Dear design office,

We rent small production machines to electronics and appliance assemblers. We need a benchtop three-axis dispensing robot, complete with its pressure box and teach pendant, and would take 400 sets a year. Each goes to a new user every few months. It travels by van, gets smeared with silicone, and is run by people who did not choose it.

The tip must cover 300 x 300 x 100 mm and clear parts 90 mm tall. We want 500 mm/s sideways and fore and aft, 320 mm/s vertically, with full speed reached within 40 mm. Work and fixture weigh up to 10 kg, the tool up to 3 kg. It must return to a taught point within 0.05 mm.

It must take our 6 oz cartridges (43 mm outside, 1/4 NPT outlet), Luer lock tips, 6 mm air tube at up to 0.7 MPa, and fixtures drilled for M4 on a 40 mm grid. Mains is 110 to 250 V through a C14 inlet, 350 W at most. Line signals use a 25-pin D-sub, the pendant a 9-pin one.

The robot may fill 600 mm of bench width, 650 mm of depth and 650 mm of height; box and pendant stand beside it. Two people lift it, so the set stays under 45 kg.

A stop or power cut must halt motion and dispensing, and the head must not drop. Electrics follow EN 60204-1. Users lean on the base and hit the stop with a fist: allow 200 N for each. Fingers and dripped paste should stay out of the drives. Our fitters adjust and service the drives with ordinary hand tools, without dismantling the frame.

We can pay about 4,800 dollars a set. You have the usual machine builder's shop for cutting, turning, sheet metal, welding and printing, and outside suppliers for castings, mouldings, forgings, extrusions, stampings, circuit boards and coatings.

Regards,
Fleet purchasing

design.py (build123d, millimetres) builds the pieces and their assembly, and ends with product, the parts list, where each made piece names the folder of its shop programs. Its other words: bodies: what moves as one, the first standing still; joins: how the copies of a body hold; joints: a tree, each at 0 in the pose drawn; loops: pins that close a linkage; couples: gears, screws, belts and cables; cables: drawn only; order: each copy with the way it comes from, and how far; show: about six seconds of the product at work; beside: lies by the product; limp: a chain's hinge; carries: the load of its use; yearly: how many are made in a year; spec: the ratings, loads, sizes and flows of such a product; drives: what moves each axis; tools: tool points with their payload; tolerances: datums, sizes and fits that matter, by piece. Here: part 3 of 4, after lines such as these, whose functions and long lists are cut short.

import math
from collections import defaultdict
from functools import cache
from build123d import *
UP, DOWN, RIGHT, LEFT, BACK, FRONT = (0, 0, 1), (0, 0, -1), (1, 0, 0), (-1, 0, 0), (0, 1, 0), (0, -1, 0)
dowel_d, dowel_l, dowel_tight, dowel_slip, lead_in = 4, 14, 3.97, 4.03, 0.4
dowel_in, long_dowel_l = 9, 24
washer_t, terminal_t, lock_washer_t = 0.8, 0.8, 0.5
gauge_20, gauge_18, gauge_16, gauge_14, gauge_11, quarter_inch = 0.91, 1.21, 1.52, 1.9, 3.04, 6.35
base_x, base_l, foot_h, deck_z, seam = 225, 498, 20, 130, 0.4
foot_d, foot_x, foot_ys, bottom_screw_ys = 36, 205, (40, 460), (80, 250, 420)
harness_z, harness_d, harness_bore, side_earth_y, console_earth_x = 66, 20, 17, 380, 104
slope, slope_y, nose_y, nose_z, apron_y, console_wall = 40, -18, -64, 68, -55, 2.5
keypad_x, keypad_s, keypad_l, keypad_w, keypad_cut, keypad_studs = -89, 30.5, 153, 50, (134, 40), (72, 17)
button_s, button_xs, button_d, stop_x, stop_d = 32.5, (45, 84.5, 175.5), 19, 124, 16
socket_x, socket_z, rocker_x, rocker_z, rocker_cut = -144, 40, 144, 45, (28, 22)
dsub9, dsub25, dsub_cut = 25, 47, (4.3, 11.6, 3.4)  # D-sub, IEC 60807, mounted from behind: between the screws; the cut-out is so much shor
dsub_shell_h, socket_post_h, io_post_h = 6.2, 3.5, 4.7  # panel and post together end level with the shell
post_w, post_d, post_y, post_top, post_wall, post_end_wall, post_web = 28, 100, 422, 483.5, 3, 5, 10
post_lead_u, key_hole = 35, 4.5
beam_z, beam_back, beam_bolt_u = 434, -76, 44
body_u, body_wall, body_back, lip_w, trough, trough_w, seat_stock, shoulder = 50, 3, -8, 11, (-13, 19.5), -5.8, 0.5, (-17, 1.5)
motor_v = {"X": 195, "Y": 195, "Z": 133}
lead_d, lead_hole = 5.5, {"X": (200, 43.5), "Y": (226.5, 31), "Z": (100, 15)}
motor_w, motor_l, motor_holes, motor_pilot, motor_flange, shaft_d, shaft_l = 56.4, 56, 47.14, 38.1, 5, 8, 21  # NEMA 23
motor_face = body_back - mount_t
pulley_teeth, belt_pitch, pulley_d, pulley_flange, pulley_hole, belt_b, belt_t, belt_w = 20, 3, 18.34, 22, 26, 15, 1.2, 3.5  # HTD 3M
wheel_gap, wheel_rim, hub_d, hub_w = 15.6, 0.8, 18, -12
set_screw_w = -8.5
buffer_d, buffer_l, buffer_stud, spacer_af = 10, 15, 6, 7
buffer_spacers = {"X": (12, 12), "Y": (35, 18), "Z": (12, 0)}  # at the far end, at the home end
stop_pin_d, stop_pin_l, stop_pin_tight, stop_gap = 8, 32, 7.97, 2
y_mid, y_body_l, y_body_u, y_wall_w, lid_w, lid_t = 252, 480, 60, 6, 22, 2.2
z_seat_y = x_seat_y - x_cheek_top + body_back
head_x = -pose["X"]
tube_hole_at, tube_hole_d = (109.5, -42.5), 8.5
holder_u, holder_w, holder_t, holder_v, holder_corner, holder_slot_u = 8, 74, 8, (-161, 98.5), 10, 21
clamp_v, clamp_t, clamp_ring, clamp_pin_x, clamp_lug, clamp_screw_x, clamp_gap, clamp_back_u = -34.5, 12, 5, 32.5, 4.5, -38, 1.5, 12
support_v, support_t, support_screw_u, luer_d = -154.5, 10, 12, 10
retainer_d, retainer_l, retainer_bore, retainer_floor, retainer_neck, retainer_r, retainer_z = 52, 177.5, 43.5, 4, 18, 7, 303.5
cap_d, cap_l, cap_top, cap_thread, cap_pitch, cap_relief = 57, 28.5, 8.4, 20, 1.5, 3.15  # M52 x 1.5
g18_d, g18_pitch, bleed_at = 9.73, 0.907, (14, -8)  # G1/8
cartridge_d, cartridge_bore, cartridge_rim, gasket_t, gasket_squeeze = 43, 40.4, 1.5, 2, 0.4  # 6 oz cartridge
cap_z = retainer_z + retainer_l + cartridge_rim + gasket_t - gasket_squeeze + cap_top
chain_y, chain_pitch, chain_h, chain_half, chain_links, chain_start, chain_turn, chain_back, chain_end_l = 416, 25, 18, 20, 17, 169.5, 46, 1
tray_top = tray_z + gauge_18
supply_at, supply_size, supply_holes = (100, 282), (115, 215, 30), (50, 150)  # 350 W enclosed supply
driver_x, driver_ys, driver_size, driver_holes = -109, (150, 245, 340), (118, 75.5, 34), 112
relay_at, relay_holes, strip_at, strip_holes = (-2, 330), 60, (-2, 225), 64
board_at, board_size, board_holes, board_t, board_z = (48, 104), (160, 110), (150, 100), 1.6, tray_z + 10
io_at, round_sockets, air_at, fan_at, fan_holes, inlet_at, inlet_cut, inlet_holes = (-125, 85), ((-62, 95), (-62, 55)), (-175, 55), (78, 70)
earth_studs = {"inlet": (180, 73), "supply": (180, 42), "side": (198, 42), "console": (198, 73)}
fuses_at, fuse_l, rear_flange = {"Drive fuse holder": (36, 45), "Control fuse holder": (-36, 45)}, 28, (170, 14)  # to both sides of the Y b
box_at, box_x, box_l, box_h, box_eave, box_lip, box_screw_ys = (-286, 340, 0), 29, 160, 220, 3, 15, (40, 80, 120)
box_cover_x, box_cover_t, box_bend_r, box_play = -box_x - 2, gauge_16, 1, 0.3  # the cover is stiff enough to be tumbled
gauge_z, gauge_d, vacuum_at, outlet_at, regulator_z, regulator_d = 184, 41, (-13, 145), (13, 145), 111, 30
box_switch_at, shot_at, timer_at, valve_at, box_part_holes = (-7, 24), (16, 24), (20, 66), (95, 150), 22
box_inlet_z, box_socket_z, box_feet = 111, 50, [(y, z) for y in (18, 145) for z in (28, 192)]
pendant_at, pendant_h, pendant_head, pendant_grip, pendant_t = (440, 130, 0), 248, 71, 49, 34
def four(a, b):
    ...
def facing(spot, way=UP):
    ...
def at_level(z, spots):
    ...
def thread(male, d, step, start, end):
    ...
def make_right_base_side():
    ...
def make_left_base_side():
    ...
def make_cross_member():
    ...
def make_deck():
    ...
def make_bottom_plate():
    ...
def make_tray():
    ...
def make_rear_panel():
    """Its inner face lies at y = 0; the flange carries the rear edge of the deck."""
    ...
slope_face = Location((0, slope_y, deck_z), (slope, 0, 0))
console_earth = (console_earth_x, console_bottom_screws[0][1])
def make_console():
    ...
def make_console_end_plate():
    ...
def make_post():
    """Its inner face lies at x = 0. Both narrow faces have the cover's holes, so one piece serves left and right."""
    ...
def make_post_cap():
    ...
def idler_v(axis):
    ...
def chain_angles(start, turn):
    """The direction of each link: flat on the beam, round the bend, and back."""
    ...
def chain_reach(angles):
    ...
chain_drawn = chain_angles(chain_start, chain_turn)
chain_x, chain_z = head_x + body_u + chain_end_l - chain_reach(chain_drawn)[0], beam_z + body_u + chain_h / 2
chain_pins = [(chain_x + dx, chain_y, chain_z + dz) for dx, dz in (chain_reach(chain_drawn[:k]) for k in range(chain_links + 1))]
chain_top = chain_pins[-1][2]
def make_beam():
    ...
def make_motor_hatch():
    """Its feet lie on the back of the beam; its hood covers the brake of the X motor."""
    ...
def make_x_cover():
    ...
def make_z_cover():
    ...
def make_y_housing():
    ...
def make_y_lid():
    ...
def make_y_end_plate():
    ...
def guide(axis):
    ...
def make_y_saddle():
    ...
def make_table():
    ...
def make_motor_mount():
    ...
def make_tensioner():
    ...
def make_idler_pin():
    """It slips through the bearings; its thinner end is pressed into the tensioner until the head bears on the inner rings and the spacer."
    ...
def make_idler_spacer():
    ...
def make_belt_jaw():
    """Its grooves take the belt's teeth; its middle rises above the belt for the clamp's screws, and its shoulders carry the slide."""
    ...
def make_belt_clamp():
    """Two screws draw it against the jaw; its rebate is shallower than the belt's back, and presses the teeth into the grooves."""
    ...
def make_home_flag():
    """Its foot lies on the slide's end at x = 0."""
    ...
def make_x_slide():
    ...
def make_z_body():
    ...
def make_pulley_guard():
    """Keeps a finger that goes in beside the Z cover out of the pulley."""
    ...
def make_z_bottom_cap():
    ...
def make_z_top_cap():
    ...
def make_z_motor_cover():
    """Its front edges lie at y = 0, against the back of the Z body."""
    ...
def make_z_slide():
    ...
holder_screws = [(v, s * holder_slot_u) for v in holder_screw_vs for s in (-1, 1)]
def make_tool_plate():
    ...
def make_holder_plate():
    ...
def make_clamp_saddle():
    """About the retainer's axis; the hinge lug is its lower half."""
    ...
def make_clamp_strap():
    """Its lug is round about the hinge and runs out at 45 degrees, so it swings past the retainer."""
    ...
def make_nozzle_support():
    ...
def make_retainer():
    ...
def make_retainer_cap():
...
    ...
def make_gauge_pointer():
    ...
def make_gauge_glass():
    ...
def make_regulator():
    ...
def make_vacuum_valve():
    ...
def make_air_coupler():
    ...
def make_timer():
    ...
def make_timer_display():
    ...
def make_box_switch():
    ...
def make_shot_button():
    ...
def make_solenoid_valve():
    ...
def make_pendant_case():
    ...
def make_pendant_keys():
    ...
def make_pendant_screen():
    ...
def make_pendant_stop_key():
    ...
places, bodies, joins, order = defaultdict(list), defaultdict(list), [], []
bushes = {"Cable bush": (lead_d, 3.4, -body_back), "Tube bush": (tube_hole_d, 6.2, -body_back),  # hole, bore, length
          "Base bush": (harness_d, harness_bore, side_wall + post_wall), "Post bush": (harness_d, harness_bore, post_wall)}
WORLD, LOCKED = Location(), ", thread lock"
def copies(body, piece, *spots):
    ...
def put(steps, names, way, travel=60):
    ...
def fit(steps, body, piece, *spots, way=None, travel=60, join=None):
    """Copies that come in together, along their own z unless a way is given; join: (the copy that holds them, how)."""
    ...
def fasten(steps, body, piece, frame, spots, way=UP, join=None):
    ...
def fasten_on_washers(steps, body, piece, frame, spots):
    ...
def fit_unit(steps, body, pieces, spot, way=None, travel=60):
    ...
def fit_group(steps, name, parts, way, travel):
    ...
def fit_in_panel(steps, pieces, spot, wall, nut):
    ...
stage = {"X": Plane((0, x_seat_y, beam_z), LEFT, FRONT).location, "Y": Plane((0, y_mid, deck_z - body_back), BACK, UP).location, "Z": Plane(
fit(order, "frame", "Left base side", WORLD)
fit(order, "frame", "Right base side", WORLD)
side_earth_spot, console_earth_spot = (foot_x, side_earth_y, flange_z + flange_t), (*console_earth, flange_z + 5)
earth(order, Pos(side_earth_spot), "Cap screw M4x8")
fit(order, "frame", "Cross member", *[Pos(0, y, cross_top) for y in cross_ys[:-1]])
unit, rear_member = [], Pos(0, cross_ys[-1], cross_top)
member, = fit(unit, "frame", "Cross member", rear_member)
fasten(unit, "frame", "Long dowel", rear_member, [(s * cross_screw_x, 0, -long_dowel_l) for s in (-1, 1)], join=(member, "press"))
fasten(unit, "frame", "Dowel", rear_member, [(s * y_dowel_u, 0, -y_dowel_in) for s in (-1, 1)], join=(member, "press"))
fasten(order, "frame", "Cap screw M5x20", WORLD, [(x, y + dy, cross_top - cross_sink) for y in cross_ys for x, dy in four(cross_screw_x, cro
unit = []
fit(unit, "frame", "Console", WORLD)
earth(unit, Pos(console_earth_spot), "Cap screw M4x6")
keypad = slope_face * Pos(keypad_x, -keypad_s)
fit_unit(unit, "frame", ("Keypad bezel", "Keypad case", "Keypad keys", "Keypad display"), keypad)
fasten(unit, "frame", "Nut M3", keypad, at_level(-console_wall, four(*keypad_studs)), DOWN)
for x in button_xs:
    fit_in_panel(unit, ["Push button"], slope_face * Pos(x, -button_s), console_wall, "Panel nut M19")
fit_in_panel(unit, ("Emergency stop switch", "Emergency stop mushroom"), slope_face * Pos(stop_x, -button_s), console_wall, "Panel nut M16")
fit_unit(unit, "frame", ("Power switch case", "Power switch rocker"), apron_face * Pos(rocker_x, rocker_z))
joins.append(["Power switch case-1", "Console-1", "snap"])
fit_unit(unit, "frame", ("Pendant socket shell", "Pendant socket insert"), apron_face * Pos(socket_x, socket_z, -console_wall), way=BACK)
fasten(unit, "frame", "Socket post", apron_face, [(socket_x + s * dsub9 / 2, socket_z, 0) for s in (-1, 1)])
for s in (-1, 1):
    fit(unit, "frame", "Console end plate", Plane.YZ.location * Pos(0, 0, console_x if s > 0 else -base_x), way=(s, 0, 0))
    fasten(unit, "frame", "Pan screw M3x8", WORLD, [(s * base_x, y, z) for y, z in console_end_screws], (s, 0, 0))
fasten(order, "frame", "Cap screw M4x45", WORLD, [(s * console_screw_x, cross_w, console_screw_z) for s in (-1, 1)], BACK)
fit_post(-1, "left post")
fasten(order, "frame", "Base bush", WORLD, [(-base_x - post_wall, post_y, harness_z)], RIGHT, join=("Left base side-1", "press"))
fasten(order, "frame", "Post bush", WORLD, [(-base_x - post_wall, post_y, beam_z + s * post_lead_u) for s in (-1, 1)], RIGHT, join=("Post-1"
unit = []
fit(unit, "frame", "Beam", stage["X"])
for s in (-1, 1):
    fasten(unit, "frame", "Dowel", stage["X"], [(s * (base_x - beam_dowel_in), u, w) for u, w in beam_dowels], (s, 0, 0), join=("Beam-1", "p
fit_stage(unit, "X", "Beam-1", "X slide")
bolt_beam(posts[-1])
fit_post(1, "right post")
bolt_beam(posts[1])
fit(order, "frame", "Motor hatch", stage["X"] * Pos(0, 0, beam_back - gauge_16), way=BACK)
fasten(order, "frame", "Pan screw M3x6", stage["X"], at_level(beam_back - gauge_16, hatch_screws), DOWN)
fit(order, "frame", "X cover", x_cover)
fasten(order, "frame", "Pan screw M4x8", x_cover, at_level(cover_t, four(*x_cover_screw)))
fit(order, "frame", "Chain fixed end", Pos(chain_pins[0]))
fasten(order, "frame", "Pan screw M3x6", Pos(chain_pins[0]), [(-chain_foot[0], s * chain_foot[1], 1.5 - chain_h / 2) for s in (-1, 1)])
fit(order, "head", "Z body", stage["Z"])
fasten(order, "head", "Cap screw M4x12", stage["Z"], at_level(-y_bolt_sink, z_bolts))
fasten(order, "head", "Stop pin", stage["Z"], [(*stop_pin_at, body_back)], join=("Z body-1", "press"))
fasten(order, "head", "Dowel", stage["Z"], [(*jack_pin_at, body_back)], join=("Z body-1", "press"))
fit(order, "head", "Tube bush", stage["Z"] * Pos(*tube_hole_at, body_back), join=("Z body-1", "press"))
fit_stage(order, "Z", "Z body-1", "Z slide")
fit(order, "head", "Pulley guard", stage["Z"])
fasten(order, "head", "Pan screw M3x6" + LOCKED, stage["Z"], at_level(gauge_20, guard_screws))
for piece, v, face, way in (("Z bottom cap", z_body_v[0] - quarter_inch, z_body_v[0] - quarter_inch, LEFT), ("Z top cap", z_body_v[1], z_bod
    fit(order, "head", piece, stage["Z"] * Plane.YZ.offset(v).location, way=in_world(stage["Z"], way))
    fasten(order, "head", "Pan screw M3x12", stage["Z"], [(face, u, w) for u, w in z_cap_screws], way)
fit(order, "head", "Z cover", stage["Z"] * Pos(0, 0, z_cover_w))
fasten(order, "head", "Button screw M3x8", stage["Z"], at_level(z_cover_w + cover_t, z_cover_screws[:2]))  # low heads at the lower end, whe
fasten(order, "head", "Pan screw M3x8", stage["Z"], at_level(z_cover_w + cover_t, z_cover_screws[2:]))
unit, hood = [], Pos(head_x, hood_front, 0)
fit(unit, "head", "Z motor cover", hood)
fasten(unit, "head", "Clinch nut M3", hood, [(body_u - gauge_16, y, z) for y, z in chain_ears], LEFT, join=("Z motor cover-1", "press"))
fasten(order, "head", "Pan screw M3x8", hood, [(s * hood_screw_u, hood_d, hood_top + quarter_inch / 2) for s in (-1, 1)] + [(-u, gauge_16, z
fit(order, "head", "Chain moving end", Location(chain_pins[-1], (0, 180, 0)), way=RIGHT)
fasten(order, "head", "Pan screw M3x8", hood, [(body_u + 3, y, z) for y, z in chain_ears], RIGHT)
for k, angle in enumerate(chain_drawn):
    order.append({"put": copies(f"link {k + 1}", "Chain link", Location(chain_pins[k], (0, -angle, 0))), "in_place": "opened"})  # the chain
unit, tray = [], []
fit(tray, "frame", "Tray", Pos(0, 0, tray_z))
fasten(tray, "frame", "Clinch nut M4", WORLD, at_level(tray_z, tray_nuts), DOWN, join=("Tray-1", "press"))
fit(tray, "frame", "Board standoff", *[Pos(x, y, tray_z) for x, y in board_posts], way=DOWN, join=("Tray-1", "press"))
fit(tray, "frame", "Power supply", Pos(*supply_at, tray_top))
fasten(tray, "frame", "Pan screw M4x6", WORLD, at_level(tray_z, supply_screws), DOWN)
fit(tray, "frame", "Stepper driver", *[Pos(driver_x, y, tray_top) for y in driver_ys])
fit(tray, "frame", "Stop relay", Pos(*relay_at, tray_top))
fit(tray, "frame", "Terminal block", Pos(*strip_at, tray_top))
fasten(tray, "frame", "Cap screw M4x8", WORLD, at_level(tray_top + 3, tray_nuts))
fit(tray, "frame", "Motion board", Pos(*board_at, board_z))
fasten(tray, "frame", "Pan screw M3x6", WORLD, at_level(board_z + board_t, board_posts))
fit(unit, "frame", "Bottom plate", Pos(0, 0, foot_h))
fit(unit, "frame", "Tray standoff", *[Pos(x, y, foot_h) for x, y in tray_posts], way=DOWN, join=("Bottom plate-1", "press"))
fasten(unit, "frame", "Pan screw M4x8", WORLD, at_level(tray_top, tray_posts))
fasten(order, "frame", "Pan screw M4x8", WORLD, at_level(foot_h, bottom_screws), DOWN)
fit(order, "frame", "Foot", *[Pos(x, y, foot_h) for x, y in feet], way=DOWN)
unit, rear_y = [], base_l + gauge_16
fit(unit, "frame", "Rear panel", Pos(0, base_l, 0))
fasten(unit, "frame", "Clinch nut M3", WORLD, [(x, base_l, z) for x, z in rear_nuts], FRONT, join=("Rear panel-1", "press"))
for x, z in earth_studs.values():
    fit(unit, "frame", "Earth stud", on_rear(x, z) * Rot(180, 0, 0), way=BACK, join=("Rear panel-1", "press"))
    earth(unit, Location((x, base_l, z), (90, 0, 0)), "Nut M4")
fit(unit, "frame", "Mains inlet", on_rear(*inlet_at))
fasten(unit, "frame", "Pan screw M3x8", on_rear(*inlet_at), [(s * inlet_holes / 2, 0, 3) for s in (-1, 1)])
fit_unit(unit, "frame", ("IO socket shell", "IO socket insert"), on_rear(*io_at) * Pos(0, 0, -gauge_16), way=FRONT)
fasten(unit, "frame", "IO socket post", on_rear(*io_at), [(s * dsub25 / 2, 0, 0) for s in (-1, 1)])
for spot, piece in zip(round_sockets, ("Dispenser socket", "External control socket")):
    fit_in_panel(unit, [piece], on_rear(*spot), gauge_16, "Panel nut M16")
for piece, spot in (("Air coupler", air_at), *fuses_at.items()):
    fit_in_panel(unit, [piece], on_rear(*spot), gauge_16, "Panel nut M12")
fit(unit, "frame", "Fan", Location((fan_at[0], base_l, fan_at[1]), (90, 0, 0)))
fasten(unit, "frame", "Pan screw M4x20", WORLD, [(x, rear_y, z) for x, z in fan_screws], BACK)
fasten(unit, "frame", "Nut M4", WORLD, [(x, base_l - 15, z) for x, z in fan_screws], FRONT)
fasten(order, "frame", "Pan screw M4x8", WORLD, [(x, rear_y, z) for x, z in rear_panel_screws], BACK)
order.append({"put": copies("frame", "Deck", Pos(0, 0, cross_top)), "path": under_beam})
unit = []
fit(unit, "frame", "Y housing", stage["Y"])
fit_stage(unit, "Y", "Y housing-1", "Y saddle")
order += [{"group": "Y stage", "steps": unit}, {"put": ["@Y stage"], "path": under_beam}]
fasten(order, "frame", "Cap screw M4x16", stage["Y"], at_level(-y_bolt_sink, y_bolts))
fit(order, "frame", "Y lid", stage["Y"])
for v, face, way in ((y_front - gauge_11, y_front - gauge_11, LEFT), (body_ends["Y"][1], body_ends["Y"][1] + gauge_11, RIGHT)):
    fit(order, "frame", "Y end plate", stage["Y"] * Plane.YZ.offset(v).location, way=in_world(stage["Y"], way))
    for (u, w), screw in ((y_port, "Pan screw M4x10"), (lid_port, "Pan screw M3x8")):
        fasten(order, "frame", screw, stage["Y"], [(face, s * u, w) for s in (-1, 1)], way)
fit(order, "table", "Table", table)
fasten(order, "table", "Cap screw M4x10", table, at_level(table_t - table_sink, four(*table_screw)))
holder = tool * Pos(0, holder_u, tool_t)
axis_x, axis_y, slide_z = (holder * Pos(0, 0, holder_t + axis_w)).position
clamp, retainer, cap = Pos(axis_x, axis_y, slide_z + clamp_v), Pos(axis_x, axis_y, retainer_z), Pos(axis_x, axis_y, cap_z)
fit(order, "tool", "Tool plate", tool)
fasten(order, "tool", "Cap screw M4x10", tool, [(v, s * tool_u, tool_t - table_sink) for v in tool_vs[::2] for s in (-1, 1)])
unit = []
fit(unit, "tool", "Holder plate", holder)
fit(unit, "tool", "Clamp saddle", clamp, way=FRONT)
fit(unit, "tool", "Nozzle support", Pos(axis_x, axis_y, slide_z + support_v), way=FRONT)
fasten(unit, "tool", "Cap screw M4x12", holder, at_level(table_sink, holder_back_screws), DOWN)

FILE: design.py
fasten_on_washers(order, "tool", "Cap screw M4x16", holder, at_level(holder_t, holder_screws))
unit = []
fit(unit, "tool", "Retainer", retainer)
fit(unit, "tool", "Cartridge", retainer, travel=200)
fit(unit, "tool", "Piston", retainer * Pos(0, 0, 140), join=("Cartridge-1", "press"))  # its lip grips the bore, and the air drives it down as the paste is used
fit(unit, "tool", "Tip adapter", retainer, way=DOWN)
tip = Pos(axis_x, axis_y, retainer_z - adapter_hex - support_t)
fit(unit, "tool", "Tip", tip, way=DOWN)
fit(unit, "tool", "Cap gasket", cap * Pos(0, 0, -cap_top - gasket_t))
fit(unit, "tool", "Retainer cap", cap)
put(unit, copies("tool", "Air fitting", cap) + copies("tool", "Air fitting collet", cap * Pos(0, 0, 13)), UP)
fit(unit, "tool", "Bleed valve", cap * Pos(bleed_at))
fit_group(order, "retainer", unit, UP, 260)
fit(order, "tool", "Clamp strap", clamp, way=FRONT)
fasten(order, "tool", "Cap screw M3x12" + LOCKED, clamp, [(clamp_pin_x, 0, -clamp_t / 2)], DOWN)
fit(order, "tool", "Wing screw", clamp * Location((clamp_screw_x, -7, 0), (90, 0, -45)))
fasten(order, "tool", "Set screw M3x6", WORLD, [(axis_x, axis_y - luer_d / 2 - 6, slide_z + support_v)], FRONT)
joins += [["Retainer-1", "Clamp strap-1", "clamp"], ["Retainer-1", "Clamp saddle-1", "clamp"]]

# Pressure box and pendant
unit, box = [], Pos(box_at)
box_face, box_rear = box * Rot(90, 0, 0), box * Location((0, box_l, 0), (90, 180, 0))


def fit_from_inside(pieces, spot):
    unit.append({"put": [copies("frame", piece, spot)[0] for piece in pieces], "path": [[0, 40, 0], [-80, 0, 0]]})


fit(unit, "frame", "Box chassis", box)
gauge = box_face * Location((0, gauge_z, 0), (0, 0, 0))
put(unit, [copies("frame", piece, gauge)[0] for piece in ("Gauge case", "Gauge dial", "Gauge glass")] + copies("frame", "Gauge pointer", gauge * Rot(0, 0, -45)), FRONT)
fasten(unit, "frame", "Gauge ring nut", gauge, [(0, 0, -gauge_18)], DOWN)
fit_in_panel(unit, ["Air coupler"], box_face * Pos(outlet_at), gauge_18, "Panel nut M12")
fit_in_panel(unit, ["Shot button"], box_face * Pos(shot_at), gauge_18, "Panel nut M8")
fit(unit, "frame", "Box switch", box_face * Pos(box_switch_at), join=("Box chassis-1", "snap"))
fit_from_inside(("Timer", "Timer display"), box_face)
fit_from_inside(["Regulator"], box_face * Pos(0, regulator_z))
fasten(unit, "frame", "Regulator ring nut", box_face, [(0, regulator_z, 0)])
fit_from_inside(["Vacuum valve"], box_face * Pos(vacuum_at))
fasten(unit, "frame", "Panel nut M16", box_face, [(*vacuum_at, 0)])
fit_in_panel(unit, ["Air coupler"], box_rear * Pos(0, box_inlet_z), gauge_18, "Panel nut M12")
fit_in_panel(unit, ["Dispenser socket"], box_rear * Pos(0, box_socket_z), gauge_18, "Panel nut M16")
fit(unit, "frame", "Solenoid valve", box * Pos(box_x - gauge_18, *valve_at), way=LEFT)
fasten(unit, "frame", "Pan screw M3x6", box, [(box_x, y, z) for y, z in box_part_screws], RIGHT)
lid = []
fit(lid, "frame", "Box cover", box)
box_screws = [(y, z) for y in box_screw_ys for z in box_screw_zs]
fasten(lid, "frame", "Clinch nut M3", box, [(box_x - gauge_18 - box_cover_t, y, z) for y, z in box_screws], LEFT, join=("Box cover-1", "press"))
fit_group(unit, "box cover", lid, LEFT, 80)
fasten(unit, "frame", "Pan screw M3x6", box, [(box_x, y, z) for y, z in box_screws], RIGHT)
fit(unit, "frame", "Box foot", *[box * facing((box_x, y, z), LEFT) for y, z in box_feet], way=RIGHT, join=("Box chassis-1", "glue"))
fit_group(order, "pressure box", unit, LEFT, 100)
fit_unit(order, "frame", ("Pendant case", "Pendant keys", "Pendant screen", "Pendant stop key"), Location(pendant_at, (90, 0, 0)), way=UP)


# Cables and tubes

def way_through(d, points, body="frame"):
    """Points and directions along straight runs, with bends of a little over three diameters."""
    points = [Vector(q) for q in points]
    runs = [b - a for a, b in zip(points, points[1:])]
    out = [(points[0], runs[0])]
    for k, (a, b) in enumerate(zip(runs, runs[1:])):
        room = min(a.length / (1.05 if k == 0 else 2.05), b.length / (1.05 if k == len(runs) - 2 else 2.05))
        back = min(3.6 * d * math.tan(math.radians(a.get_angle(b) / 2)) + 1, room)
        out += [(points[k + 1] - a.normalized() * back, a), (points[k + 1] + b.normalized() * back, b)]
    return [[body, [round(c, 2) for c in q], [round(c, 3) + 0 for c in way.normalized()]] for q, way in out + [(points[-1], runs[-1])]]


def cable(d, colour, *points, then=()):
    return {"d": d, "finish": colour, "through": way_through(d, points) + list(then)}


def through_chain(y):
    ways = [(math.cos(math.radians(a)), 0, math.sin(math.radians(a))) for a in chain_drawn]
    return [[f"link {k + 1}", [(a[0] + b[0]) / 2, y, (a[2] + b[2]) / 2], way] for k, (a, b, way) in enumerate(zip(chain_pins, chain_pins[1:], ways))]


def spot_on(frame, *point):
    return tuple((frame * Pos(point)).position)


# The board's plugs, from its middle
plugs = {"supply": (-60, 47), "fan": (-40, 48), "dispenser": (-24, 48), "relay": (-10, 48), "brake": (-10, 36), "X brake": (5, 36), "Y brake": (20, 36), "external": (19, 48), "io": (50, 48), "Z step": (-73, 34), "X step": (-73, 16), "Y step": (-73, -18),
         "keypad": (-54, -48), "pendant": (-30, -48), "manual": (14, -48), "reset": (28, -48), "stop": (42, -48), "start": (56, -48), "X home": (73, 30), "Y home": (73, 14), "Z home": (73, -16)}


def plug(name, z):
    """Down from height z into that plug of the board."""
    x, y = board_at[0] + plugs[name][0], board_at[1] + plugs[name][1]
    return (x, y, z), (x, y, board_z + board_t)


def supply_terminal(x, z):
    y = supply_at[1] - supply_size[1] / 2 + 8
    return (x, y, z), (x, y, tray_top + 18)


def strip_terminal(k, z):
    return (strip_at[0] + 7 * k, strip_at[1], z), (strip_at[0] + 7 * k, strip_at[1], tray_top + 18)


def driver_terminal(axis, x, z):
    y = driver_ys["XZY".index(axis)] - driver_size[1] / 2 + 6
    return (driver_x + x, y, z), (driver_x + x, y, tray_top + 24)


def relay_terminal(x, y, z=98):
    return (relay_at[0] + x, relay_at[1] + y, z), (relay_at[0] + x, relay_at[1] + y, tray_top + 47)


def from_slope(x, depth, aside=0):
    return spot_on(slope_face, x + aside, -button_s, -depth), spot_on(slope_face, x + aside, -button_s, -depth - 14)


def up_the_post(y, z, x, top, y_top):
    """From inside the base through the left side, up the post and into the beam."""
    return (-190, y, z), (x, y, z), (x, y_top, top)


def into_chain(y, y_post, z):
    return (chain_x - 63, y_post, z), (chain_x - 37, y, chain_z), (chain_x - 5, y, chain_z)


def in_box(*points):
    return [spot_on(box, *q) for q in points]


def from_stud(name, y=470):
    """Up out of the barrel of the ring terminal on that earth stud, then forward."""
    (x, z), barrel = earth_studs[name], base_l - lock_washer_t - 1.75
    return (x, barrel, z + 14), (x, barrel, z + 23), (x, y, z + 23)


def to_fuse(name, k, lane, dx):
    """From a way of the terminal block to one of the holder's two tags."""
    x, z = fuses_at[name]
    return *strip_terminal(k, 62)[::-1], (lane, 280, 62), (lane, 400, 56), (x + dx, 440, z), (x + dx, rear_y - fuse_l, z)


BLACK, GREY, RED, EARTH, CLEAR = "black rubber", "grey plastic", "red plastic", "#7aa020 plastic", "clear"
inlet_y, rocker_y, hood_x = rear_y - 22, apron_y + 22, head_x + body_u
z_socket, x_socket, y_socket = (spot_on(stage[a], motor_v[a] + motor_socket[0], motor_socket[1] - 2 * (a != "X"), motor_face + motor_socket[2] + 5 * (a == "X")) for a in "ZXY")
brake_plug = spot_on(stage["Z"], motor_v["Z"] + brake_socket[0], brake_socket[1] - 4, motor_face + brake_socket[2])
x_brake, y_brake = (spot_on(stage[a], motor_v[a] + brake_socket[0] - 4, brake_socket[1] - 2.5, motor_face + brake_socket[2]) for a in "XY")  # plugged in from the side
tube_x, _, tube_z = spot_on(stage["Z"], *tube_hole_at, 0)
outlet_x, fitting_top, upper, lower = box_at[0] + outlet_at[0], cap_z + 15, beam_z + post_lead_u, beam_z - post_lead_u

# Mains: 110 to 250 V, from the inlet with its 4 A fuse through the two-pole rocker to the 350 W supply.
# Earth: one wire to a stud. From the inlet to the rear panel, and from three more studs to the supply (with tray and bottom plate), the right base side and the console; the deck is bare where it lies on the cross members.
# 24 V, 14.6 A from the supply to the terminal block: by the 2 A fuse in the rear panel to the motion board (1.4 A in all) and the relay's coil, by the 10 A fuse and the relay's first pole to the three drivers (2 A each).
# Switched 24 V: from the board through the relay's second pole and back; it alone feeds the three brakes (0.21 A each) and, by a 0.5 A fuse on the board, the dispenser socket.
# The relay's coil, 24 V and 0.08 A, runs through a normally closed contact of the stop button, so that button cuts the drivers, closes the brakes and drops the valve; its second contact tells the board.
# Brakes: a MOSFET on the board opens them, each by two cores, once the drivers hold. That of Z holds 1.5 N m against the 0.48 N m of the head with its 3 kg.
# 5 V, 0.7 A and 3.3 V, 0.15 A come from the board's regulators: step and direction inputs of the drivers, keypad, pendant.
# Motors X, Y, Z: 2.8 A a phase from drivers 1, 3, 2 (4.2 A peak), by four cores of 0.5 mm2. Home sensors X, Y, Z: 24 V, 15 mA, to optocouplers on the board by three cores.
# Manual, reset and start go to optocouplers too. The dispenser socket's three pins give switched 24 V, 0.3 A, the board's trigger and 0 V to the timer in the pressure box, which works the valve.
# Air: from the box's rear coupler to the regulator, which feeds gauge, venturi and valve; from the valve by the front coupler, the robot's rear coupler, post, chain and Z body to the cap; the valve vents into the venturi.
# A sheathed lead with all its cores is one cable; its plugs, and the ties that hold it to the tray and to both ends of the chain, are left out
cables = [
    cable(6, BLACK, (inlet_at[0], inlet_y, inlet_at[1] + 6), (inlet_at[0], 440, inlet_at[1] + 6), (165, 390, 84), (165, 60, 84), (rocker_x + 6, 5, rocker_z), (rocker_x + 6, rocker_y, rocker_z)),
    cable(6, BLACK, (rocker_x - 6, rocker_y, rocker_z), (rocker_x - 6, 5, rocker_z), (146, 60, 76), *supply_terminal(146, 76)),
    cable(2.5, EARTH, (inlet_at[0] + 8, inlet_y, inlet_at[1] - 6), (inlet_at[0] + 8, 460, inlet_at[1] - 6), *from_stud("inlet", 460)[::-1]),
    cable(2.5, EARTH, *from_stud("supply"), (170, 400, 70), (128, 250, 70), *supply_terminal(128, 70)),
    cable(2.5, EARTH, *from_stud("side"), (foot_x, 420, side_earth_spot[2] + 3), (foot_x, side_earth_y + 14, side_earth_spot[2] + 2)),
    cable(2.5, EARTH, *from_stud("console", 475), (186, 400, 38), (186, 22, 38), (console_earth_x, 22, 30), (console_earth_x, console_earth[1] + 14, console_earth_spot[2] + 2)),
    *[cable(3, RED, *to_fuse(name, s * k, s * (26 + 4 * k), s * (4 * k - 6))) for name, s in zip(fuses_at, (1, -1)) for k in (1, 2)],
    cable(6, RED, *supply_terminal(70, 74)[::-1], *strip_terminal(3, 74)),
    cable(4, RED, *strip_terminal(-3, 72)[::-1], *plug("supply", 72)),
    cable(4, RED, *strip_terminal(2, 98)[::-1], *relay_terminal(14, -10)),
    *[cable(4, RED, *relay_terminal(-20 + 6 * k, 10 - 10 * k)[::-1], (-52 + 6 * k, 310 - 5 * k, 98), *driver_terminal(a, 38, 98)) for k, a in enumerate("YZX")],
    cable(3, BLACK, *from_slope(stop_x, 32, 3), (stop_x + 3, 40, 92), (36, 200, 92), (22, 290, 98), *relay_terminal(20, 8)),
    cable(3, BLACK, *from_slope(stop_x, 32, -3), (stop_x - 3, 30, 84), (24, 160, 84), *strip_terminal(0, 84)),
    cable(3, BLACK, *from_slope(stop_x, 32), (stop_x - 14, 22, 68), *plug("stop", 68)),
    *[cable(3, BLACK, *from_slope(x, 28), (x, 16, 74 + 2 * k), *plug(name, 74 + 2 * k)) for k, (x, name) in enumerate(zip(button_xs, ("manual", "reset", "start")))],
    cable(4, GREY, spot_on(keypad, 40, 0, -14), spot_on(keypad, 40, 0, -45), *plug("keypad", 76)),
    cable(4, GREY, (socket_x, apron_y + console_wall + 10, socket_z), (socket_x, 0, socket_z), (-100, 30, 66), (-20, 30, 66), *plug("pendant", 66)),
    *[cable(4, GREY, *plug(f"{a} step", z)[::-1], *driver_terminal(a, -26, z)) for a, z in (("X", 76), ("Z", 82))],
    cable(4, GREY, *plug("Y step", 88)[::-1], (-150, 170, 88), *driver_terminal("Y", -26, 88)),
    cable(3, BLACK, *plug("fan", 66)[::-1], (36, 200, 66), (39, 400, 66), (fan_at[0] - 28, 460, 56), (fan_at[0] - 28, base_l - 15, 56)),
    cable(4, GREY, *plug("dispenser", 104)[::-1], (-42, 260, 104), (round_sockets[0][0], 440, round_sockets[0][1] + 5), (round_sockets[0][0], 470, round_sockets[0][1]), (round_sockets[0][0], rear_y - 9, round_sockets[0][1])),
    cable(3, RED, *plug("relay", 104)[::-1], *relay_terminal(4, 10, 104)),
    cable(5, GREY, *plug("external", 78)[::-1], (60, 380, 78), (-20, 400, 55), (round_sockets[1][0], 440, round_sockets[1][1]), (round_sockets[1][0], rear_y - 9, round_sockets[1][1])),
    cable(7, GREY, *plug("io", 90)[::-1], (92, 390, 90), (io_at[0], 390, 90), (io_at[0], 450, io_at[1]), (io_at[0], base_l - 10, io_at[1])),
    cable(5, BLACK, *driver_terminal("Y", 20, 76)[::-1], (-60, 385, 76), (60, 405, 70), (62, y_socket[1], y_socket[2]), y_socket),
    cable(3, GREY, *plug("Y home", 100)[::-1], (110, 375, 100), (-38, 405, 100), (-38, y_mid + lead_hole["Y"][0], 100), spot_on(stage["Y"], *lead_hole["Y"], -24), spot_on(stage["Y"], *lead_hole["Y"], 10), spot_on(stage["Y"], 213, lead_hole["Y"][1], 10)),
    cable(5, BLACK, *driver_terminal("X", 20, 80)[::-1], (-178, 190, 80), (-178, post_y + 5.5, harness_z), (-238, post_y + 5.5, harness_z), (-238, post_y + 4.5, upper + 0.5), (x_socket[0], post_y + 4.5, upper + 0.5), (x_socket[0], 446, 466), x_socket),
    cable(3, GREY, *plug("X home", 96)[::-1], (100, 385, 96), (-150, post_y + 2.5, 84), *up_the_post(post_y + 2.5, 70, -233, lower, post_y + 2.5), (-214, post_y + 2.5, lower), (-200, post_y + 2.5, 390.5), (-200, 385, 390.5), (-210, 385, 402)),
    cable(5, BLACK, *driver_terminal("Z", 20, 74)[::-1], (-186, 290, 74), (-186, post_y - 5.5, harness_z), (-238, post_y - 5.5, harness_z), (-238, post_y - 4.5, upper + 0.5), *into_chain(410, post_y - 4.5, upper + 0.5),
          then=through_chain(410) + way_through(5, [(hood_x + 18, 410, chain_top), (hood_x - 6, 410, chain_top), z_socket], "head")),
    cable(3, BLACK, *plug("brake", 82)[::-1], (38, 395, 82), (-150, post_y - 4, 76), *up_the_post(post_y, harness_z, -238, upper, post_y), *into_chain(brake_plug[1], post_y, upper),
          then=through_chain(brake_plug[1]) + way_through(3, [(hood_x + 18, brake_plug[1], chain_top), (hood_x - 6, brake_plug[1], chain_top), brake_plug], "head")),
    cable(3, BLACK, *plug("X brake", 86)[::-1], (53, 395, 86), (-150, post_y + 4, 78), *up_the_post(post_y + 4.6, 61.4, -243, upper + 4.6, post_y + 5), (-178, post_y + 5, upper + 4.6), (-178, x_brake[1], x_brake[2]), x_brake),
    cable(3, BLACK, *plug("Y brake", 74)[::-1], (y_brake[0], 395, 74), (y_brake[0], 425, y_brake[2]), y_brake),
    cable(3, GREY, *plug("Z home", 104)[::-1], (128, 300, 104), (128, 378, 104), (-150, post_y - 12, 90), *up_the_post(post_y - 2.5, 70, -233, upper - 4, post_y), *into_chain(416, post_y, upper - 4),
          then=through_chain(416) + way_through(3, [(hood_x + 18, 416, chain_top), (hood_x - 5, 416, chain_top), (hood_x - 5, 416, 510.5), (head_x - 15, 385, 510.5),
                                                    spot_on(stage["Z"], *lead_hole["Z"], -14), spot_on(stage["Z"], *lead_hole["Z"], 4), spot_on(stage["Z"], 109, 19.5, 11)], "head")),
    cable(6, CLEAR, (outlet_x, box_at[1] - 8, outlet_at[1]), (outlet_x, 305, outlet_at[1]), (-240, 305, 8), (-240, 545, 8), (air_at[0], 545, air_at[1]), (air_at[0], rear_y + 2, air_at[1])),

    cable(6, CLEAR, (air_at[0], rear_y - 6, air_at[1]), (air_at[0], 465, air_at[1]), (air_at[0], post_y, 61.5), (-245, post_y, 61.5), (-245, post_y, upper + 5), *into_chain(423, post_y, upper + 5),
          then=through_chain(423) + way_through(6, [(hood_x + 18, 423, chain_top), (hood_x - 14, 423, chain_top), (hood_x - 14, 423, tube_z), (tube_x, 378, tube_z), (tube_x, z_seat_y + 4, tube_z), (tube_x + 3.5, 305, tube_z)], "head")
          + way_through(6, [(axis_x + 26, axis_y - 2, cap_z + 52), (axis_x, axis_y, cap_z + 52), (axis_x, axis_y, fitting_top - 4)], "tool")),
    cable(5, BLACK, (round_sockets[0][0], rear_y + 1, round_sockets[0][1]), (round_sockets[0][0], 560, round_sockets[0][1]), (-170, 570, 10), (box_at[0], 560, box_socket_z), (box_at[0], box_at[1] + box_l + 1, box_socket_z)),
    cable(6, CLEAR, *in_box((0, box_l - 6, box_inlet_z), (0, 45, regulator_z))),
    cable(4, CLEAR, *in_box((4, 45, regulator_z + 10), (4, 64, regulator_z + 10), (0, 64, gauge_z), (0, 30, gauge_z))),
    cable(4, CLEAR, *in_box((-10, 45, regulator_z + 6), (-10, 70, regulator_z + 6), (vacuum_at[0] + 5, 70, vacuum_at[1] + 4), (vacuum_at[0] + 5, 32, vacuum_at[1] + 4))),
    cable(6, CLEAR, *in_box((12, 45, regulator_z), (18, valve_at[0], regulator_z), (18, valve_at[0], valve_at[1] - 16))),
    cable(6, CLEAR, *in_box((outlet_at[0], valve_at[0] - 15, outlet_at[1]), (outlet_at[0], 6, outlet_at[1]))),
    cable(4, CLEAR, *in_box((10, valve_at[0], valve_at[1] + 6), (-20, valve_at[0], valve_at[1] + 6), (-20, 55, vacuum_at[1] - 2), (vacuum_at[0] - 4, 32, vacuum_at[1] - 2))),
    cable(3, BLACK, *in_box((0, box_l - 9, box_socket_z), (0, 32, box_socket_z))),
    cable(3, BLACK, *in_box((18, 32, 80), (18, 128, 80), (18, 128, valve_at[1] - 11))),
    *[cable(3, BLACK, *in_box((x, depth, z), (x, 55, z), (x, 55, 46), (x, 32, 46))) for (x, z), depth in ((box_switch_at, 18), (shot_at, 14))],
]



def chain_bends(angles):
    return [b - a for a, b in zip([0] + angles, angles)]


def chain_at(x):
    """The hinges of the chain when the head has moved by x."""
    goal, start, turn = chain_reach(chain_drawn), chain_start + x / 2, chain_turn
    for _ in range(12):
        (ex, ez), (ax, az), (bx, bz) = (chain_reach(chain_angles(start + ds, turn + dt)) for ds, dt in ((0, 0), (0.01, 0), (0, 0.01)))
        ax, az, bx, bz, ex, ez = ax - ex, az - ez, bx - ex, bz - ez, goal[0] + x - ex, goal[1] - ez
        start, turn = start + 0.01 * (ex * bz - ez * bx) / (ax * bz - az * bx), turn + 0.01 * (ax * ez - az * ex) / (ax * bz - az * bx)
    return {f"link {k + 1}": round(now - drawn, 3) for k, (now, drawn) in enumerate(zip(chain_bends(chain_angles(start, turn)), chain_bends(chain_drawn)))}


def x_move(start, end, seconds):
    count = abs(end - start) // 2
    return [{"move": {"X": x, **chain_at(x)}, "seconds": seconds / count, "steady": True} for x in (start + (end - start) * (k + 1) / count for k in range(count))]


show = [*x_move(0, 90, 0.6), {"move": {"Y": 100}, "seconds": 0.5}, {"move": {"Z": -76}, "seconds": 0.5}, *x_move(90, 210, 0.9), {"move": {"Y": 200}, "seconds": 0.7},
        *x_move(210, 90, 0.9), {"move": {"Y": 100}, "seconds": 0.7}, {"move": {"Z": 0}, "seconds": 0.5}, {"move": {"Y": 0}, "seconds": 0.5}, *x_move(90, 0, 0.6)]


if __name__ == "__main__":
    assembly = Compound(children=[
        *[place * make_left_base_side() for place in places["Left base side"]],  # Left base side
        *[place * make_right_base_side() for place in places["Right base side"]],  # Right base side
        *[place * make_ring_terminal() for place in places["Earth terminal"]],  # Earth terminal
        *[place * make_lock_washer() for place in places["Lock washer"]],  # Lock washer
        *[place * make_washer() for place in places["Washer M4"]],  # Washer M4
        *[place * make_cap_screw(4, 8) for place in places["Cap screw M4x8"]],  # Cap screw M4x8
        *[place * make_cross_member() for place in places["Cross member"]],  # Cross member
        *[place * make_cap_screw(5, 20) for place in places["Cap screw M5x20"]],  # Cap screw M5x20
        *[place * make_post() for place in places["Post"]],  # Post
        *[place * make_post_cap() for place in places["Post cap"]],  # Post cap
        *[place * make_pan_screw(4, 8) for place in places["Pan screw M4x8"]],  # Pan screw M4x8
        *[place * make_cap_screw(6, 16) for place in places["Cap screw M6x16"]],  # Cap screw M6x16
        *[place * make_bush(*bushes["Base bush"]) for place in places["Base bush"]],  # Base bush
        *[place * make_bush(*bushes["Post bush"]) for place in places["Post bush"]],  # Post bush
        *[place * make_console() for place in places["Console"]],  # Console
        *[place * make_cap_screw(4, 6) for place in places["Cap screw M4x6"]],  # Cap screw M4x6
        *[place * make_keypad_bezel() for place in places["Keypad bezel"]],  # Keypad bezel
        *[place * make_keypad_case() for place in places["Keypad case"]],  # Keypad case
        *[place * make_keypad_keys() for place in places["Keypad keys"]],  # Keypad keys
        *[place * make_keypad_display() for place in places["Keypad display"]],  # Keypad display
        *[place * make_nut(3, 5.5, 2.4) for place in places["Nut M3"]],  # Nut M3
        *[place * make_push_button() for place in places["Push button"]],  # Push button
        *[place * make_nut(19, 22, 3) for place in places["Panel nut M19"]],  # Panel nut M19
        *[place * make_stop_switch() for place in places["Emergency stop switch"]],  # Emergency stop switch
        *[place * make_stop_mushroom() for place in places["Emergency stop mushroom"]],  # Emergency stop mushroom
        *[place * make_nut(16, 19, 3) for place in places["Panel nut M16"]],  # Panel nut M16
        *[place * make_rocker_case() for place in places["Power switch case"]],  # Power switch case
        *[place * make_rocker() for place in places["Power switch rocker"]],  # Power switch rocker
        *[place * make_dsub_shell(dsub9) for place in places["Pendant socket shell"]],  # Pendant socket shell
        *[place * make_dsub_insert(dsub9, 9) for place in places["Pendant socket insert"]],  # Pendant socket insert
        *[place * make_jack_screw(socket_post_h) for place in places["Socket post"]],  # Socket post
        *[place * make_jack_screw(io_post_h) for place in places["IO socket post"]],  # IO socket post
        *[place * make_console_end_plate() for place in places["Console end plate"]],  # Console end plate
        *[place * make_pan_screw(3, 8) for place in places["Pan screw M3x8"]],  # Pan screw M3x8
        *[place * make_cap_screw(4, 45) for place in places["Cap screw M4x45"]],  # Cap screw M4x45
        *[place * make_deck() for place in places["Deck"]],  # Deck
        *[place * make_y_housing() for place in places["Y housing"]],  # Y housing
        *[place * make_rail("X") for place in places["Long rail"]],  # Long rail
        *[place * make_cap_screw(3, 10) for place in places["Cap screw M3x10"]],  # Cap screw M3x10
        *[place * make_guide_block("X") for place in places["Long rail block"]],  # Long rail block
        *[place * make_stator() for place in places["Motor stator"]],  # Motor stator
        *[place * make_rotor() for place in places["Motor rotor"]],  # Motor rotor
        *[place * make_pulley() for place in places["Pulley"]],  # Pulley
        *[place * make_set_screw(4, 5) for place in places["Set screw M4x5, thread lock"]],  # Set screw M4x5, thread lock
        *[place * make_motor_mount() for place in places["Motor mount"]],  # Motor mount
        *[place * make_cap_screw(4, 10) for place in places["Cap screw M4x10, thread lock"]],  # Cap screw M4x10, thread lock
        *[place * make_cap_screw(4, 12) for place in places["Cap screw M4x12, thread lock"]],  # Cap screw M4x12, thread lock
        *[place * make_idler() for place in places["Idler"]],  # Idler
        *[place * make_bearing_inner_ring() for place in places["Bearing inner ring"]],  # Bearing inner ring
        *[place * make_bearing_outer_ring() for place in places["Bearing outer ring"]],  # Bearing outer ring
        *[place * make_tensioner() for place in places["Tensioner"]],  # Tensioner
        *[place * make_idler_spacer() for place in places["Idler spacer"]],  # Idler spacer
        *[place * make_idler_pin() for place in places["Idler pin"]],  # Idler pin
        *[place * make_belt("X") for place in places["Long belt"]],  # Long belt
        *[place * make_set_screw(4, 16) for place in places["Set screw M4x16, thread lock"]],  # Set screw M4x16, thread lock
        *[place * make_cap_screw(4, 16) for place in places["Cap screw M4x16"]],  # Cap screw M4x16
        *[place * make_button_screw(4, 16) for place in places["Button screw M4x16"]],  # Button screw M4x16
        *[place * make_bush(*bushes["Cable bush"]) for place in places["Cable bush"]],  # Cable bush
        *[place * make_home_sensor() for place in places["Home sensor"]],  # Home sensor
        *[place * make_cap_screw(3, 8) for place in places["Cap screw M3x8"]],  # Cap screw M3x8
        *[place * make_pin(stop_pin_d, stop_pin_l) for place in places["Stop pin"]],  # Stop pin
        *[place * make_buffer() for place in places["Buffer, thread lock"]],  # Buffer, thread lock
        *[place * make_buffer_spacer(12) for place in places["Buffer spacer 12, thread lock"]],  # Buffer spacer 12, thread lock
        *[place * make_buffer_spacer(18) for place in places["Buffer spacer 18, thread lock"]],  # Buffer spacer 18, thread lock
        *[place * make_buffer_spacer(35) for place in places["Buffer spacer 35, thread lock"]],  # Buffer spacer 35, thread lock
        *[place * make_y_saddle() for place in places["Y saddle"]],  # Y saddle
        *[place * make_belt_jaw() for place in places["Belt jaw"]],  # Belt jaw
        *[place * make_belt_clamp() for place in places["Belt clamp"]],  # Belt clamp
        *[place * make_countersunk_screw(3, 10) for place in places["Countersunk screw M3x10, thread lock"]],  # Countersunk screw M3x10, thread lock
        *[place * make_home_flag() for place in places["Home flag"]],  # Home flag
        *[place * make_pan_screw(3, 6) for place in places["Pan screw M3x6, thread lock"]],  # Pan screw M3x6, thread lock
        *[place * make_pin(dowel_d, dowel_l) for place in places["Dowel"]],  # Dowel
        *[place * make_pin(dowel_d, long_dowel_l) for place in places["Long dowel"]],  # Long dowel
        *[place * make_countersunk_screw(3, 8) for place in places["Countersunk screw M3x8, thread lock"]],  # Countersunk screw M3x8, thread lock
        *[place * make_y_lid() for place in places["Y lid"]],  # Y lid
        *[place * make_y_end_plate() for place in places["Y end plate"]],  # Y end plate
        *[place * make_pan_screw(4, 10) for place in places["Pan screw M4x10"]],  # Pan screw M4x10
        *[place * make_table() for place in places["Table"]],  # Table
        *[place * make_cap_screw(4, 10) for place in places["Cap screw M4x10"]],  # Cap screw M4x10
        *[place * make_beam() for place in places["Beam"]],  # Beam
        *[place * make_x_slide() for place in places["X slide"]],  # X slide
        *[place * make_cap_screw(3, 10) for place in places["Cap screw M3x10, thread lock"]],  # Cap screw M3x10, thread lock
        *[place * make_cap_screw(3, 8) for place in places["Cap screw M3x8, thread lock"]],  # Cap screw M3x8, thread lock
        *[place * make_cap_screw(5, 35) for place in places["Cap screw M5x35"]],  # Cap screw M5x35
        *[place * make_motor_hatch() for place in places["Motor hatch"]],  # Motor hatch
        *[place * make_pan_screw(3, 6) for place in places["Pan screw M3x6"]],  # Pan screw M3x6
        *[place * make_x_cover() for place in places["X cover"]],  # X cover
        *[place * make_chain_fixed_end() for place in places["Chain fixed end"]],  # Chain fixed end
        *[place * make_z_body() for place in places["Z body"]],  # Z body
        *[place * make_cap_screw(4, 12) for place in places["Cap screw M4x12"]],  # Cap screw M4x12
        *[place * make_bush(*bushes["Tube bush"]) for place in places["Tube bush"]],  # Tube bush
        *[place * make_rail("Z") for place in places["Z rail"]],  # Z rail
        *[place * make_guide_block("Z") for place in places["Z rail block"]],  # Z rail block
        *[place * make_brake() for place in places["Motor brake"]],  # Motor brake
        *[place * make_belt("Z") for place in places["Z belt"]],  # Z belt
        *[place * make_z_slide() for place in places["Z slide"]],  # Z slide
        *[place * make_cap_screw(3, 14) for place in places["Cap screw M3x14, thread lock"]],  # Cap screw M3x14, thread lock
        *[place * make_pulley_guard() for place in places["Pulley guard"]],  # Pulley guard
        *[place * make_z_bottom_cap() for place in places["Z bottom cap"]],  # Z bottom cap
        *[place * make_pan_screw(3, 12) for place in places["Pan screw M3x12"]],  # Pan screw M3x12
        *[place * make_z_top_cap() for place in places["Z top cap"]],  # Z top cap
        *[place * make_z_cover() for place in places["Z cover"]],  # Z cover
        *[place * make_button_screw(3, 8) for place in places["Button screw M3x8"]],  # Button screw M3x8
        *[place * make_z_motor_cover() for place in places["Z motor cover"]],  # Z motor cover
        *[place * make_clinch_nut(3) for place in places["Clinch nut M3"]],  # Clinch nut M3
        *[place * make_chain_moving_end() for place in places["Chain moving end"]],  # Chain moving end
        *[place * make_chain_link() for place in places["Chain link"]],  # Chain link
        *[place * make_tray() for place in places["Tray"]],  # Tray
        *[place * make_clinch_nut(4) for place in places["Clinch nut M4"]],  # Clinch nut M4
        *[place * make_standoff(3) for place in places["Board standoff"]],  # Board standoff
        *[place * make_power_supply() for place in places["Power supply"]],  # Power supply
        *[place * make_pan_screw(4, 6) for place in places["Pan screw M4x6"]],  # Pan screw M4x6
        *[place * make_stepper_driver() for place in places["Stepper driver"]],  # Stepper driver
        *[place * make_stop_relay() for place in places["Stop relay"]],  # Stop relay
        *[place * make_terminal_block() for place in places["Terminal block"]],  # Terminal block
        *[place * make_fuse_holder() for place in places["Drive fuse holder"]],  # Drive fuse holder
        *[place * make_fuse_holder() for place in places["Control fuse holder"]],  # Control fuse holder
        *[place * make_motion_board() for place in places["Motion board"]],  # Motion board
        *[place * make_bottom_plate() for place in places["Bottom plate"]],  # Bottom plate
        *[place * make_standoff(4) for place in places["Tray standoff"]],  # Tray standoff
        *[place * make_foot() for place in places["Foot"]],  # Foot
        *[place * make_rear_panel() for place in places["Rear panel"]],  # Rear panel
        *[place * make_earth_stud() for place in places["Earth stud"]],  # Earth stud
        *[place * make_nut(4, 7, 3.2) for place in places["Nut M4"]],  # Nut M4
        *[place * make_mains_inlet() for place in places["Mains inlet"]],  # Mains inlet
        *[place * make_dsub_shell(dsub25) for place in places["IO socket shell"]],  # IO socket shell
        *[place * make_dsub_insert(dsub25, 25) for place in places["IO socket insert"]],  # IO socket insert
        *[place * make_round_socket() for place in places["Dispenser socket"]],  # Dispenser socket
        *[place * make_round_socket() for place in places["External control socket"]],  # External control socket
        *[place * make_air_coupler() for place in places["Air coupler"]],  # Air coupler
        *[place * make_nut(12, 14, 3) for place in places["Panel nut M12"]],  # Panel nut M12
        *[place * make_fan() for place in places["Fan"]],  # Fan
        *[place * make_pan_screw(4, 20) for place in places["Pan screw M4x20"]],  # Pan screw M4x20
        *[place * make_tool_plate() for place in places["Tool plate"]],  # Tool plate
        *[place * make_holder_plate() for place in places["Holder plate"]],  # Holder plate
        *[place * make_clamp_saddle() for place in places["Clamp saddle"]],  # Clamp saddle
        *[place * make_nozzle_support() for place in places["Nozzle support"]],  # Nozzle support
        *[place * make_retainer() for place in places["Retainer"]],  # Retainer
        *[place * make_cartridge() for place in places["Cartridge"]],  # Cartridge
        *[place * make_piston() for place in places["Piston"]],  # Piston
        *[place * make_tip_adapter() for place in places["Tip adapter"]],  # Tip adapter
        *[place * make_tip() for place in places["Tip"]],  # Tip
        *[place * make_cap_gasket() for place in places["Cap gasket"]],  # Cap gasket
        *[place * make_retainer_cap() for place in places["Retainer cap"]],  # Retainer cap
        *[place * make_air_fitting() for place in places["Air fitting"]],  # Air fitting
        *[place * make_fitting_collet() for place in places["Air fitting collet"]],  # Air fitting collet
        *[place * make_bleed_valve() for place in places["Bleed valve"]],  # Bleed valve
        *[place * make_clamp_strap() for place in places["Clamp strap"]],  # Clamp strap
        *[place * make_cap_screw(3, 12) for place in places["Cap screw M3x12, thread lock"]],  # Cap screw M3x12, thread lock
        *[place * make_wing_screw() for place in places["Wing screw"]],  # Wing screw
        *[place * make_set_screw(3, 6) for place in places["Set screw M3x6"]],  # Set screw M3x6
        *[place * make_box_chassis() for place in places["Box chassis"]],  # Box chassis
        *[place * make_gauge_case() for place in places["Gauge case"]],  # Gauge case
        *[place * make_gauge_dial() for place in places["Gauge dial"]],  # Gauge dial
        *[place * make_gauge_glass() for place in places["Gauge glass"]],  # Gauge glass
        *[place * make_gauge_pointer() for place in places["Gauge pointer"]],  # Gauge pointer
        *[place * make_ring_nut(gauge_d) for place in places["Gauge ring nut"]],  # Gauge ring nut
        *[place * make_shot_button() for place in places["Shot button"]],  # Shot button
        *[place * make_nut(8, 10, 2) for place in places["Panel nut M8"]],  # Panel nut M8
        *[place * make_box_switch() for place in places["Box switch"]],  # Box switch
        *[place * make_timer() for place in places["Timer"]],  # Timer
        *[place * make_timer_display() for place in places["Timer display"]],  # Timer display
        *[place * make_regulator() for place in places["Regulator"]],  # Regulator
        *[place * make_ring_nut(regulator_d) for place in places["Regulator ring nut"]],  # Regulator ring nut
        *[place * make_vacuum_valve() for place in places["Vacuum valve"]],  # Vacuum valve
        *[place * make_solenoid_valve() for place in places["Solenoid valve"]],  # Solenoid valve
        *[place * make_box_cover() for place in places["Box cover"]],  # Box cover
        *[place * make_stick_on_foot(20, 10) for place in places["Box foot"]],  # Box foot
        *[place * make_pendant_case() for place in places["Pendant case"]],  # Pendant case
        *[place * make_pendant_keys() for place in places["Pendant keys"]],  # Pendant keys
        *[place * make_pendant_screen() for place in places["Pendant screen"]],  # Pendant screen
        *[place * make_pendant_stop_key() for place in places["Pendant stop key"]],  # Pendant stop key
    ])

EXTRUDED, PLATE, SHEET, STEEL = "aluminium 6063-T6", "aluminium 6061-T6", "aluminium 5052-H32", "steel DC01"
SILVER, OFF_WHITE = "#c4c6c7 paint", "#d6d6d2 paint"
made = (
    (EXTRUDED, "anodised aluminium", ("Left base side", "Right base side", "Post", "Beam", "X cover", "Y housing", "Y lid", "Z body", "Z cover")),
    (EXTRUDED, OFF_WHITE, ("Console",)),
    (PLATE, "anodised aluminium", ("Y saddle", "X slide", "Z slide", "Table", "Tool plate", "Holder plate", "Clamp saddle", "Clamp strap", "Nozzle support", "Z top cap", "Z bottom cap")),
    (EXTRUDED, "aluminium", ("Belt jaw",)),
    (PLATE, "aluminium", ("Cross member", "Motor mount", "Tensioner", "Idler spacer", "Belt clamp")),
    (PLATE, "black anodised", ("Retainer", "Retainer cap")),
    (SHEET, "anodised aluminium", ("Post cap", "Y end plate", "Motor hatch", "Z motor cover")),
    (SHEET, OFF_WHITE, ("Console end plate",)),
    (STEEL, SILVER, ("Deck",)),
    (STEEL, OFF_WHITE, ("Bottom plate", "Rear panel")),
    (STEEL, "#0f2e2e paint", ("Box chassis",)),
    (STEEL, "#202426 paint", ("Box cover",)),
    (STEEL, "zinc steel", ("Home flag",)),
    ("galvanised steel DX51D", "zinc steel", ("Tray", "Pulley guard")),
    ("alloy steel 42CrMo4", "blackened steel", ("Idler pin",)),
    ("rubber NBR", "black rubber", ("Cap gasket",)),
    ("FR4", "green plastic", ("Motion board",)),
)
pieces = {name: {"folder": name.lower().replace(" ", "_"), "material": material, "finish": finish} for material, finish, names in made for name in names}
pieces["Retainer"]["threads"] = [thread(True, retainer_d, cap_pitch, (0, 0, retainer_l), (0, 0, retainer_l - cap_thread))]
pieces["Retainer cap"]["threads"] = [thread(False, retainer_d, cap_pitch, (0, 0, -cap_l), (0, 0, -cap_top - cap_relief)), thread(False, g18_d, g18_pitch, (0, 0, 0), (0, 0, -cap_top))]

norms = {"Cap screw": "ISO4762", "Pan screw": "ISO7045", "Button screw": "ISO7380", "Countersunk screw": "ISO10642", "Set screw": "ISO4026", "Nut": "ISO4032", "Washer": "ISO7089", "Clinch nut": "CLINCH"}
pieces |= {name: {"bought": f"{norms[kind]} {size}"} for name in places for kind, _, size in [name.removesuffix(LOCKED).rpartition(" ")] if kind in norms}
pieces |= {name: {"bought": norm} for name, norm in (("Stop pin", "ISO2338 8x32"), ("Dowel", "ISO2338 4x14"), ("Long dowel", "ISO2338 4x24"), ("Board standoff", "STANDOFF M3x10"), ("Tray standoff", "STANDOFF M4x10"), ("Earth stud", "STUD M4x12"),
                                                     ("Bearing inner ring", "BEARING 685"), ("Bearing outer ring", "BEARING 685"), ("Box foot", "FOOT 20x10"))}


def buy(what, *parts):
    """One bought unit; each of its parts is (piece, material, finish, grams, threads...)."""
    for name, material, finish, grams, *threads in parts:
        pieces[name] = {"bought": what, "material": material, "finish": finish, **({"grams": grams} if grams else {}), **({"threads": threads} if threads else {})}


def along_z(male, d, step, z0, z1, at=(0, 0)):
    return thread(male, d, step, (*at, z0), (*at, z1))


for size, axis, name in (("Long", "X", "MGN12C profile rail guide, 12 mm, 400 long"), ("Z", "Z", "MGN15C profile rail guide, 15 mm, 200 long")):
    g = guide(axis)
    buy(name, (f"{size} rail", "steel", "steel", None), (f"{size} rail block", "steel", "steel", None, *[along_z(False, 3, 0.5, g["top"], g["top"] - g["thread"], at) for at in block_holes(axis)]))
    buy(f"endless toothed belt HTD 3M, 3 mm pitch, 15 wide, steel cords, {round(2 * (motor_v[axis] - idler_v(axis)) + pulley_teeth * belt_pitch)} long", (f"{size} belt", "TPU", "white plastic", None))
buy("stepper motor NEMA 23, 57 x 56, 1.26 N m, 2.8 A, with power-off brake 1.5 N m, 24 V 5 W", ("Motor stator", "steel", "black paint", 690), ("Motor rotor", "steel", "steel", None), ("Motor brake", "steel", "zinc steel", 380))
buy("toothed idler HTD 3M, 20 teeth, bored for two 685 bearings", ("Idler", "aluminium", "aluminium", None))
buy("timing pulley HTD 3M, 20 teeth, bore 8", ("Pulley", "aluminium", "aluminium", None, *[thread(False, 4, 0.7, (x * hub_d / 2, y * hub_d / 2, set_screw_w), (x * shaft_d / 2, y * shaft_d / 2, set_screw_w)) for x, y, _ in (RIGHT, BACK)]))
buy("slotted optical home switch, 24 V, NPN", ("Home sensor", "PBT", "black plastic", None))
buy("polyurethane buffer 10 x 15, 95 Shore A, with M4 stud", ("Buffer" + LOCKED, "TPU", "black rubber", None, along_z(True, 4, 0.7, 0, -buffer_stud)))
for length in sorted({n for ends in buffer_spacers.values() for n in ends if n}):
    buy(f"hexagon spacer M4 x {length}, male and female", (f"Buffer spacer {length}{LOCKED}", "steel", "zinc steel", None, along_z(True, 4, 0.7, 0, -buffer_stud), along_z(False, 4, 0.7, length, length - buffer_stud - 2)))
buy("rubber foot 36 x 20 with M8 stud", ("Foot", "rubber", "black rubber", None, along_z(True, 8, 1.25, 0, 10)))
for name, (hole, bore, length) in bushes.items():
    buy(f"rubber cable bush, bore {bore}, {length} long, for a hole of {hole}", (name, "rubber", "black rubber", None))
buy("wing screw DIN 316 M4x16", ("Wing screw", "stainless steel", "stainless steel", None, along_z(True, 4, 0.7, 0, -16)))
buy("drag chain 15 x 30, pitch 25, R28, with end brackets", *[(name, "PA6-GF30", "black plastic", None) for name in ("Chain link", "Chain fixed end", "Chain moving end")])
for d, high in ((19, 3), (16, 3), (12, 3), (8, 2)):
    buy(f"panel nut M{d}x1", (f"Panel nut M{d}", "brass", "nickel", None, along_z(False, d, 1, 0, high)))
buy("ring nut M41x1", ("Gauge ring nut", "ABS", "black plastic", None, along_z(False, gauge_d, 1, 0, 4)))
buy("ring nut M30x1.5", ("Regulator ring nut", "acetal", "black plastic", None, along_z(False, regulator_d, 1.5, 0, 4)))
buy("serial keypad with display, 5 V 0.5 W", ("Keypad bezel", "ABS", "#8a7334 plastic", None, *[along_z(True, 3, 0.5, 0, -7, at) for at in four(*keypad_studs)]), ("Keypad case", "ABS", "#15171a plastic", 60),
    ("Keypad keys", "silicone", "#4f86c6 plastic", None), ("Keypad display", "glass", "#56684c plastic", None))
buy("push button switch 19 mm, momentary, 24 V 2 A", ("Push button", "stainless steel", "stainless steel", 22, along_z(True, button_d, 1, 0, -14)))
buy("emergency stop button 16 mm, two normally closed contacts, 24 V 3 A", ("Emergency stop switch", "PA6", "black plastic", None, along_z(True, stop_d, 1, 0, -12)), ("Emergency stop mushroom", "PC", "#a5122a plastic", None))
buy("rocker switch, two poles, 250 V 16 A", ("Power switch case", "PA6", "black plastic", None), ("Power switch rocker", "PC", "#8e1218 plastic", None))
for name, pins, span in (("Pendant", 9, dsub9), ("IO", 25, dsub25)):
    buy(f"D-sub {pins} socket with M3 nuts", (f"{name} socket shell", "steel", "nickel", None, *[along_z(False, 3, 0.5, 0, -5, (s * span / 2, 0)) for s in (-1, 1)]), (f"{name} socket insert", "PBT", "#2f62a8 plastic", None))

for name, high in (("Socket post", socket_post_h), ("IO socket post", io_post_h)):
    buy(f"D-sub jack post M3, {high} high", (name, "brass", "nickel", None, along_z(True, 3, 0.5, 0, -6)))
buy("GX16 socket, 3 pins", ("Dispenser socket", "zinc", "nickel", None, along_z(True, 16, 1, 0, -9)))
buy("GX16 socket, 7 pins", ("External control socket", "zinc", "nickel", None, along_z(True, 16, 1, 0, -9)))
buy("mains inlet IEC C14 with fuse, 250 V 4 A", ("Mains inlet", "PA6 V0", "black plastic", None))
buy("ring terminal M4", ("Earth terminal", "brass", "tin", None))
buy("serrated lock washer DIN 6798 A M4", ("Lock washer", "steel", "zinc steel", None))
for name, amps in zip(fuses_at, (10, 2)):
    buy(f"panel fuse holder with fuse 5 x 20, slow, 250 V {amps} A", (name, "PA6 V0", "black plastic", None, along_z(True, 12, 1, 0, -12)))
buy("fan 60 x 15, 24 V 2 W", ("Fan", "PBT", "black plastic", None))
buy("enclosed power supply, 110 to 250 V in, 24 V 14.6 A 350 W", ("Power supply", "aluminium", "aluminium", 760, *[along_z(False, 4, 0.7, 0, 6, at) for at in four(supply_holes[0] / 2, supply_holes[1] / 2)]))
buy("stepper driver, 20 to 50 V, 4.2 A peak", ("Stepper driver", "aluminium", "black paint", 280))
buy("power relay, two poles, coil 24 V with diode, contacts 25 A", ("Stop relay", "PBT", "black plastic", 90))
buy("terminal block, 7 ways, 20 A", ("Terminal block", "PA6 V0", "black plastic", 45))
buy("cartridge 6 oz, 1/4 NPT outlet", ("Cartridge", "HDPE", "white plastic", None, along_z(False, 13.7, 1.411, 0, 10)))
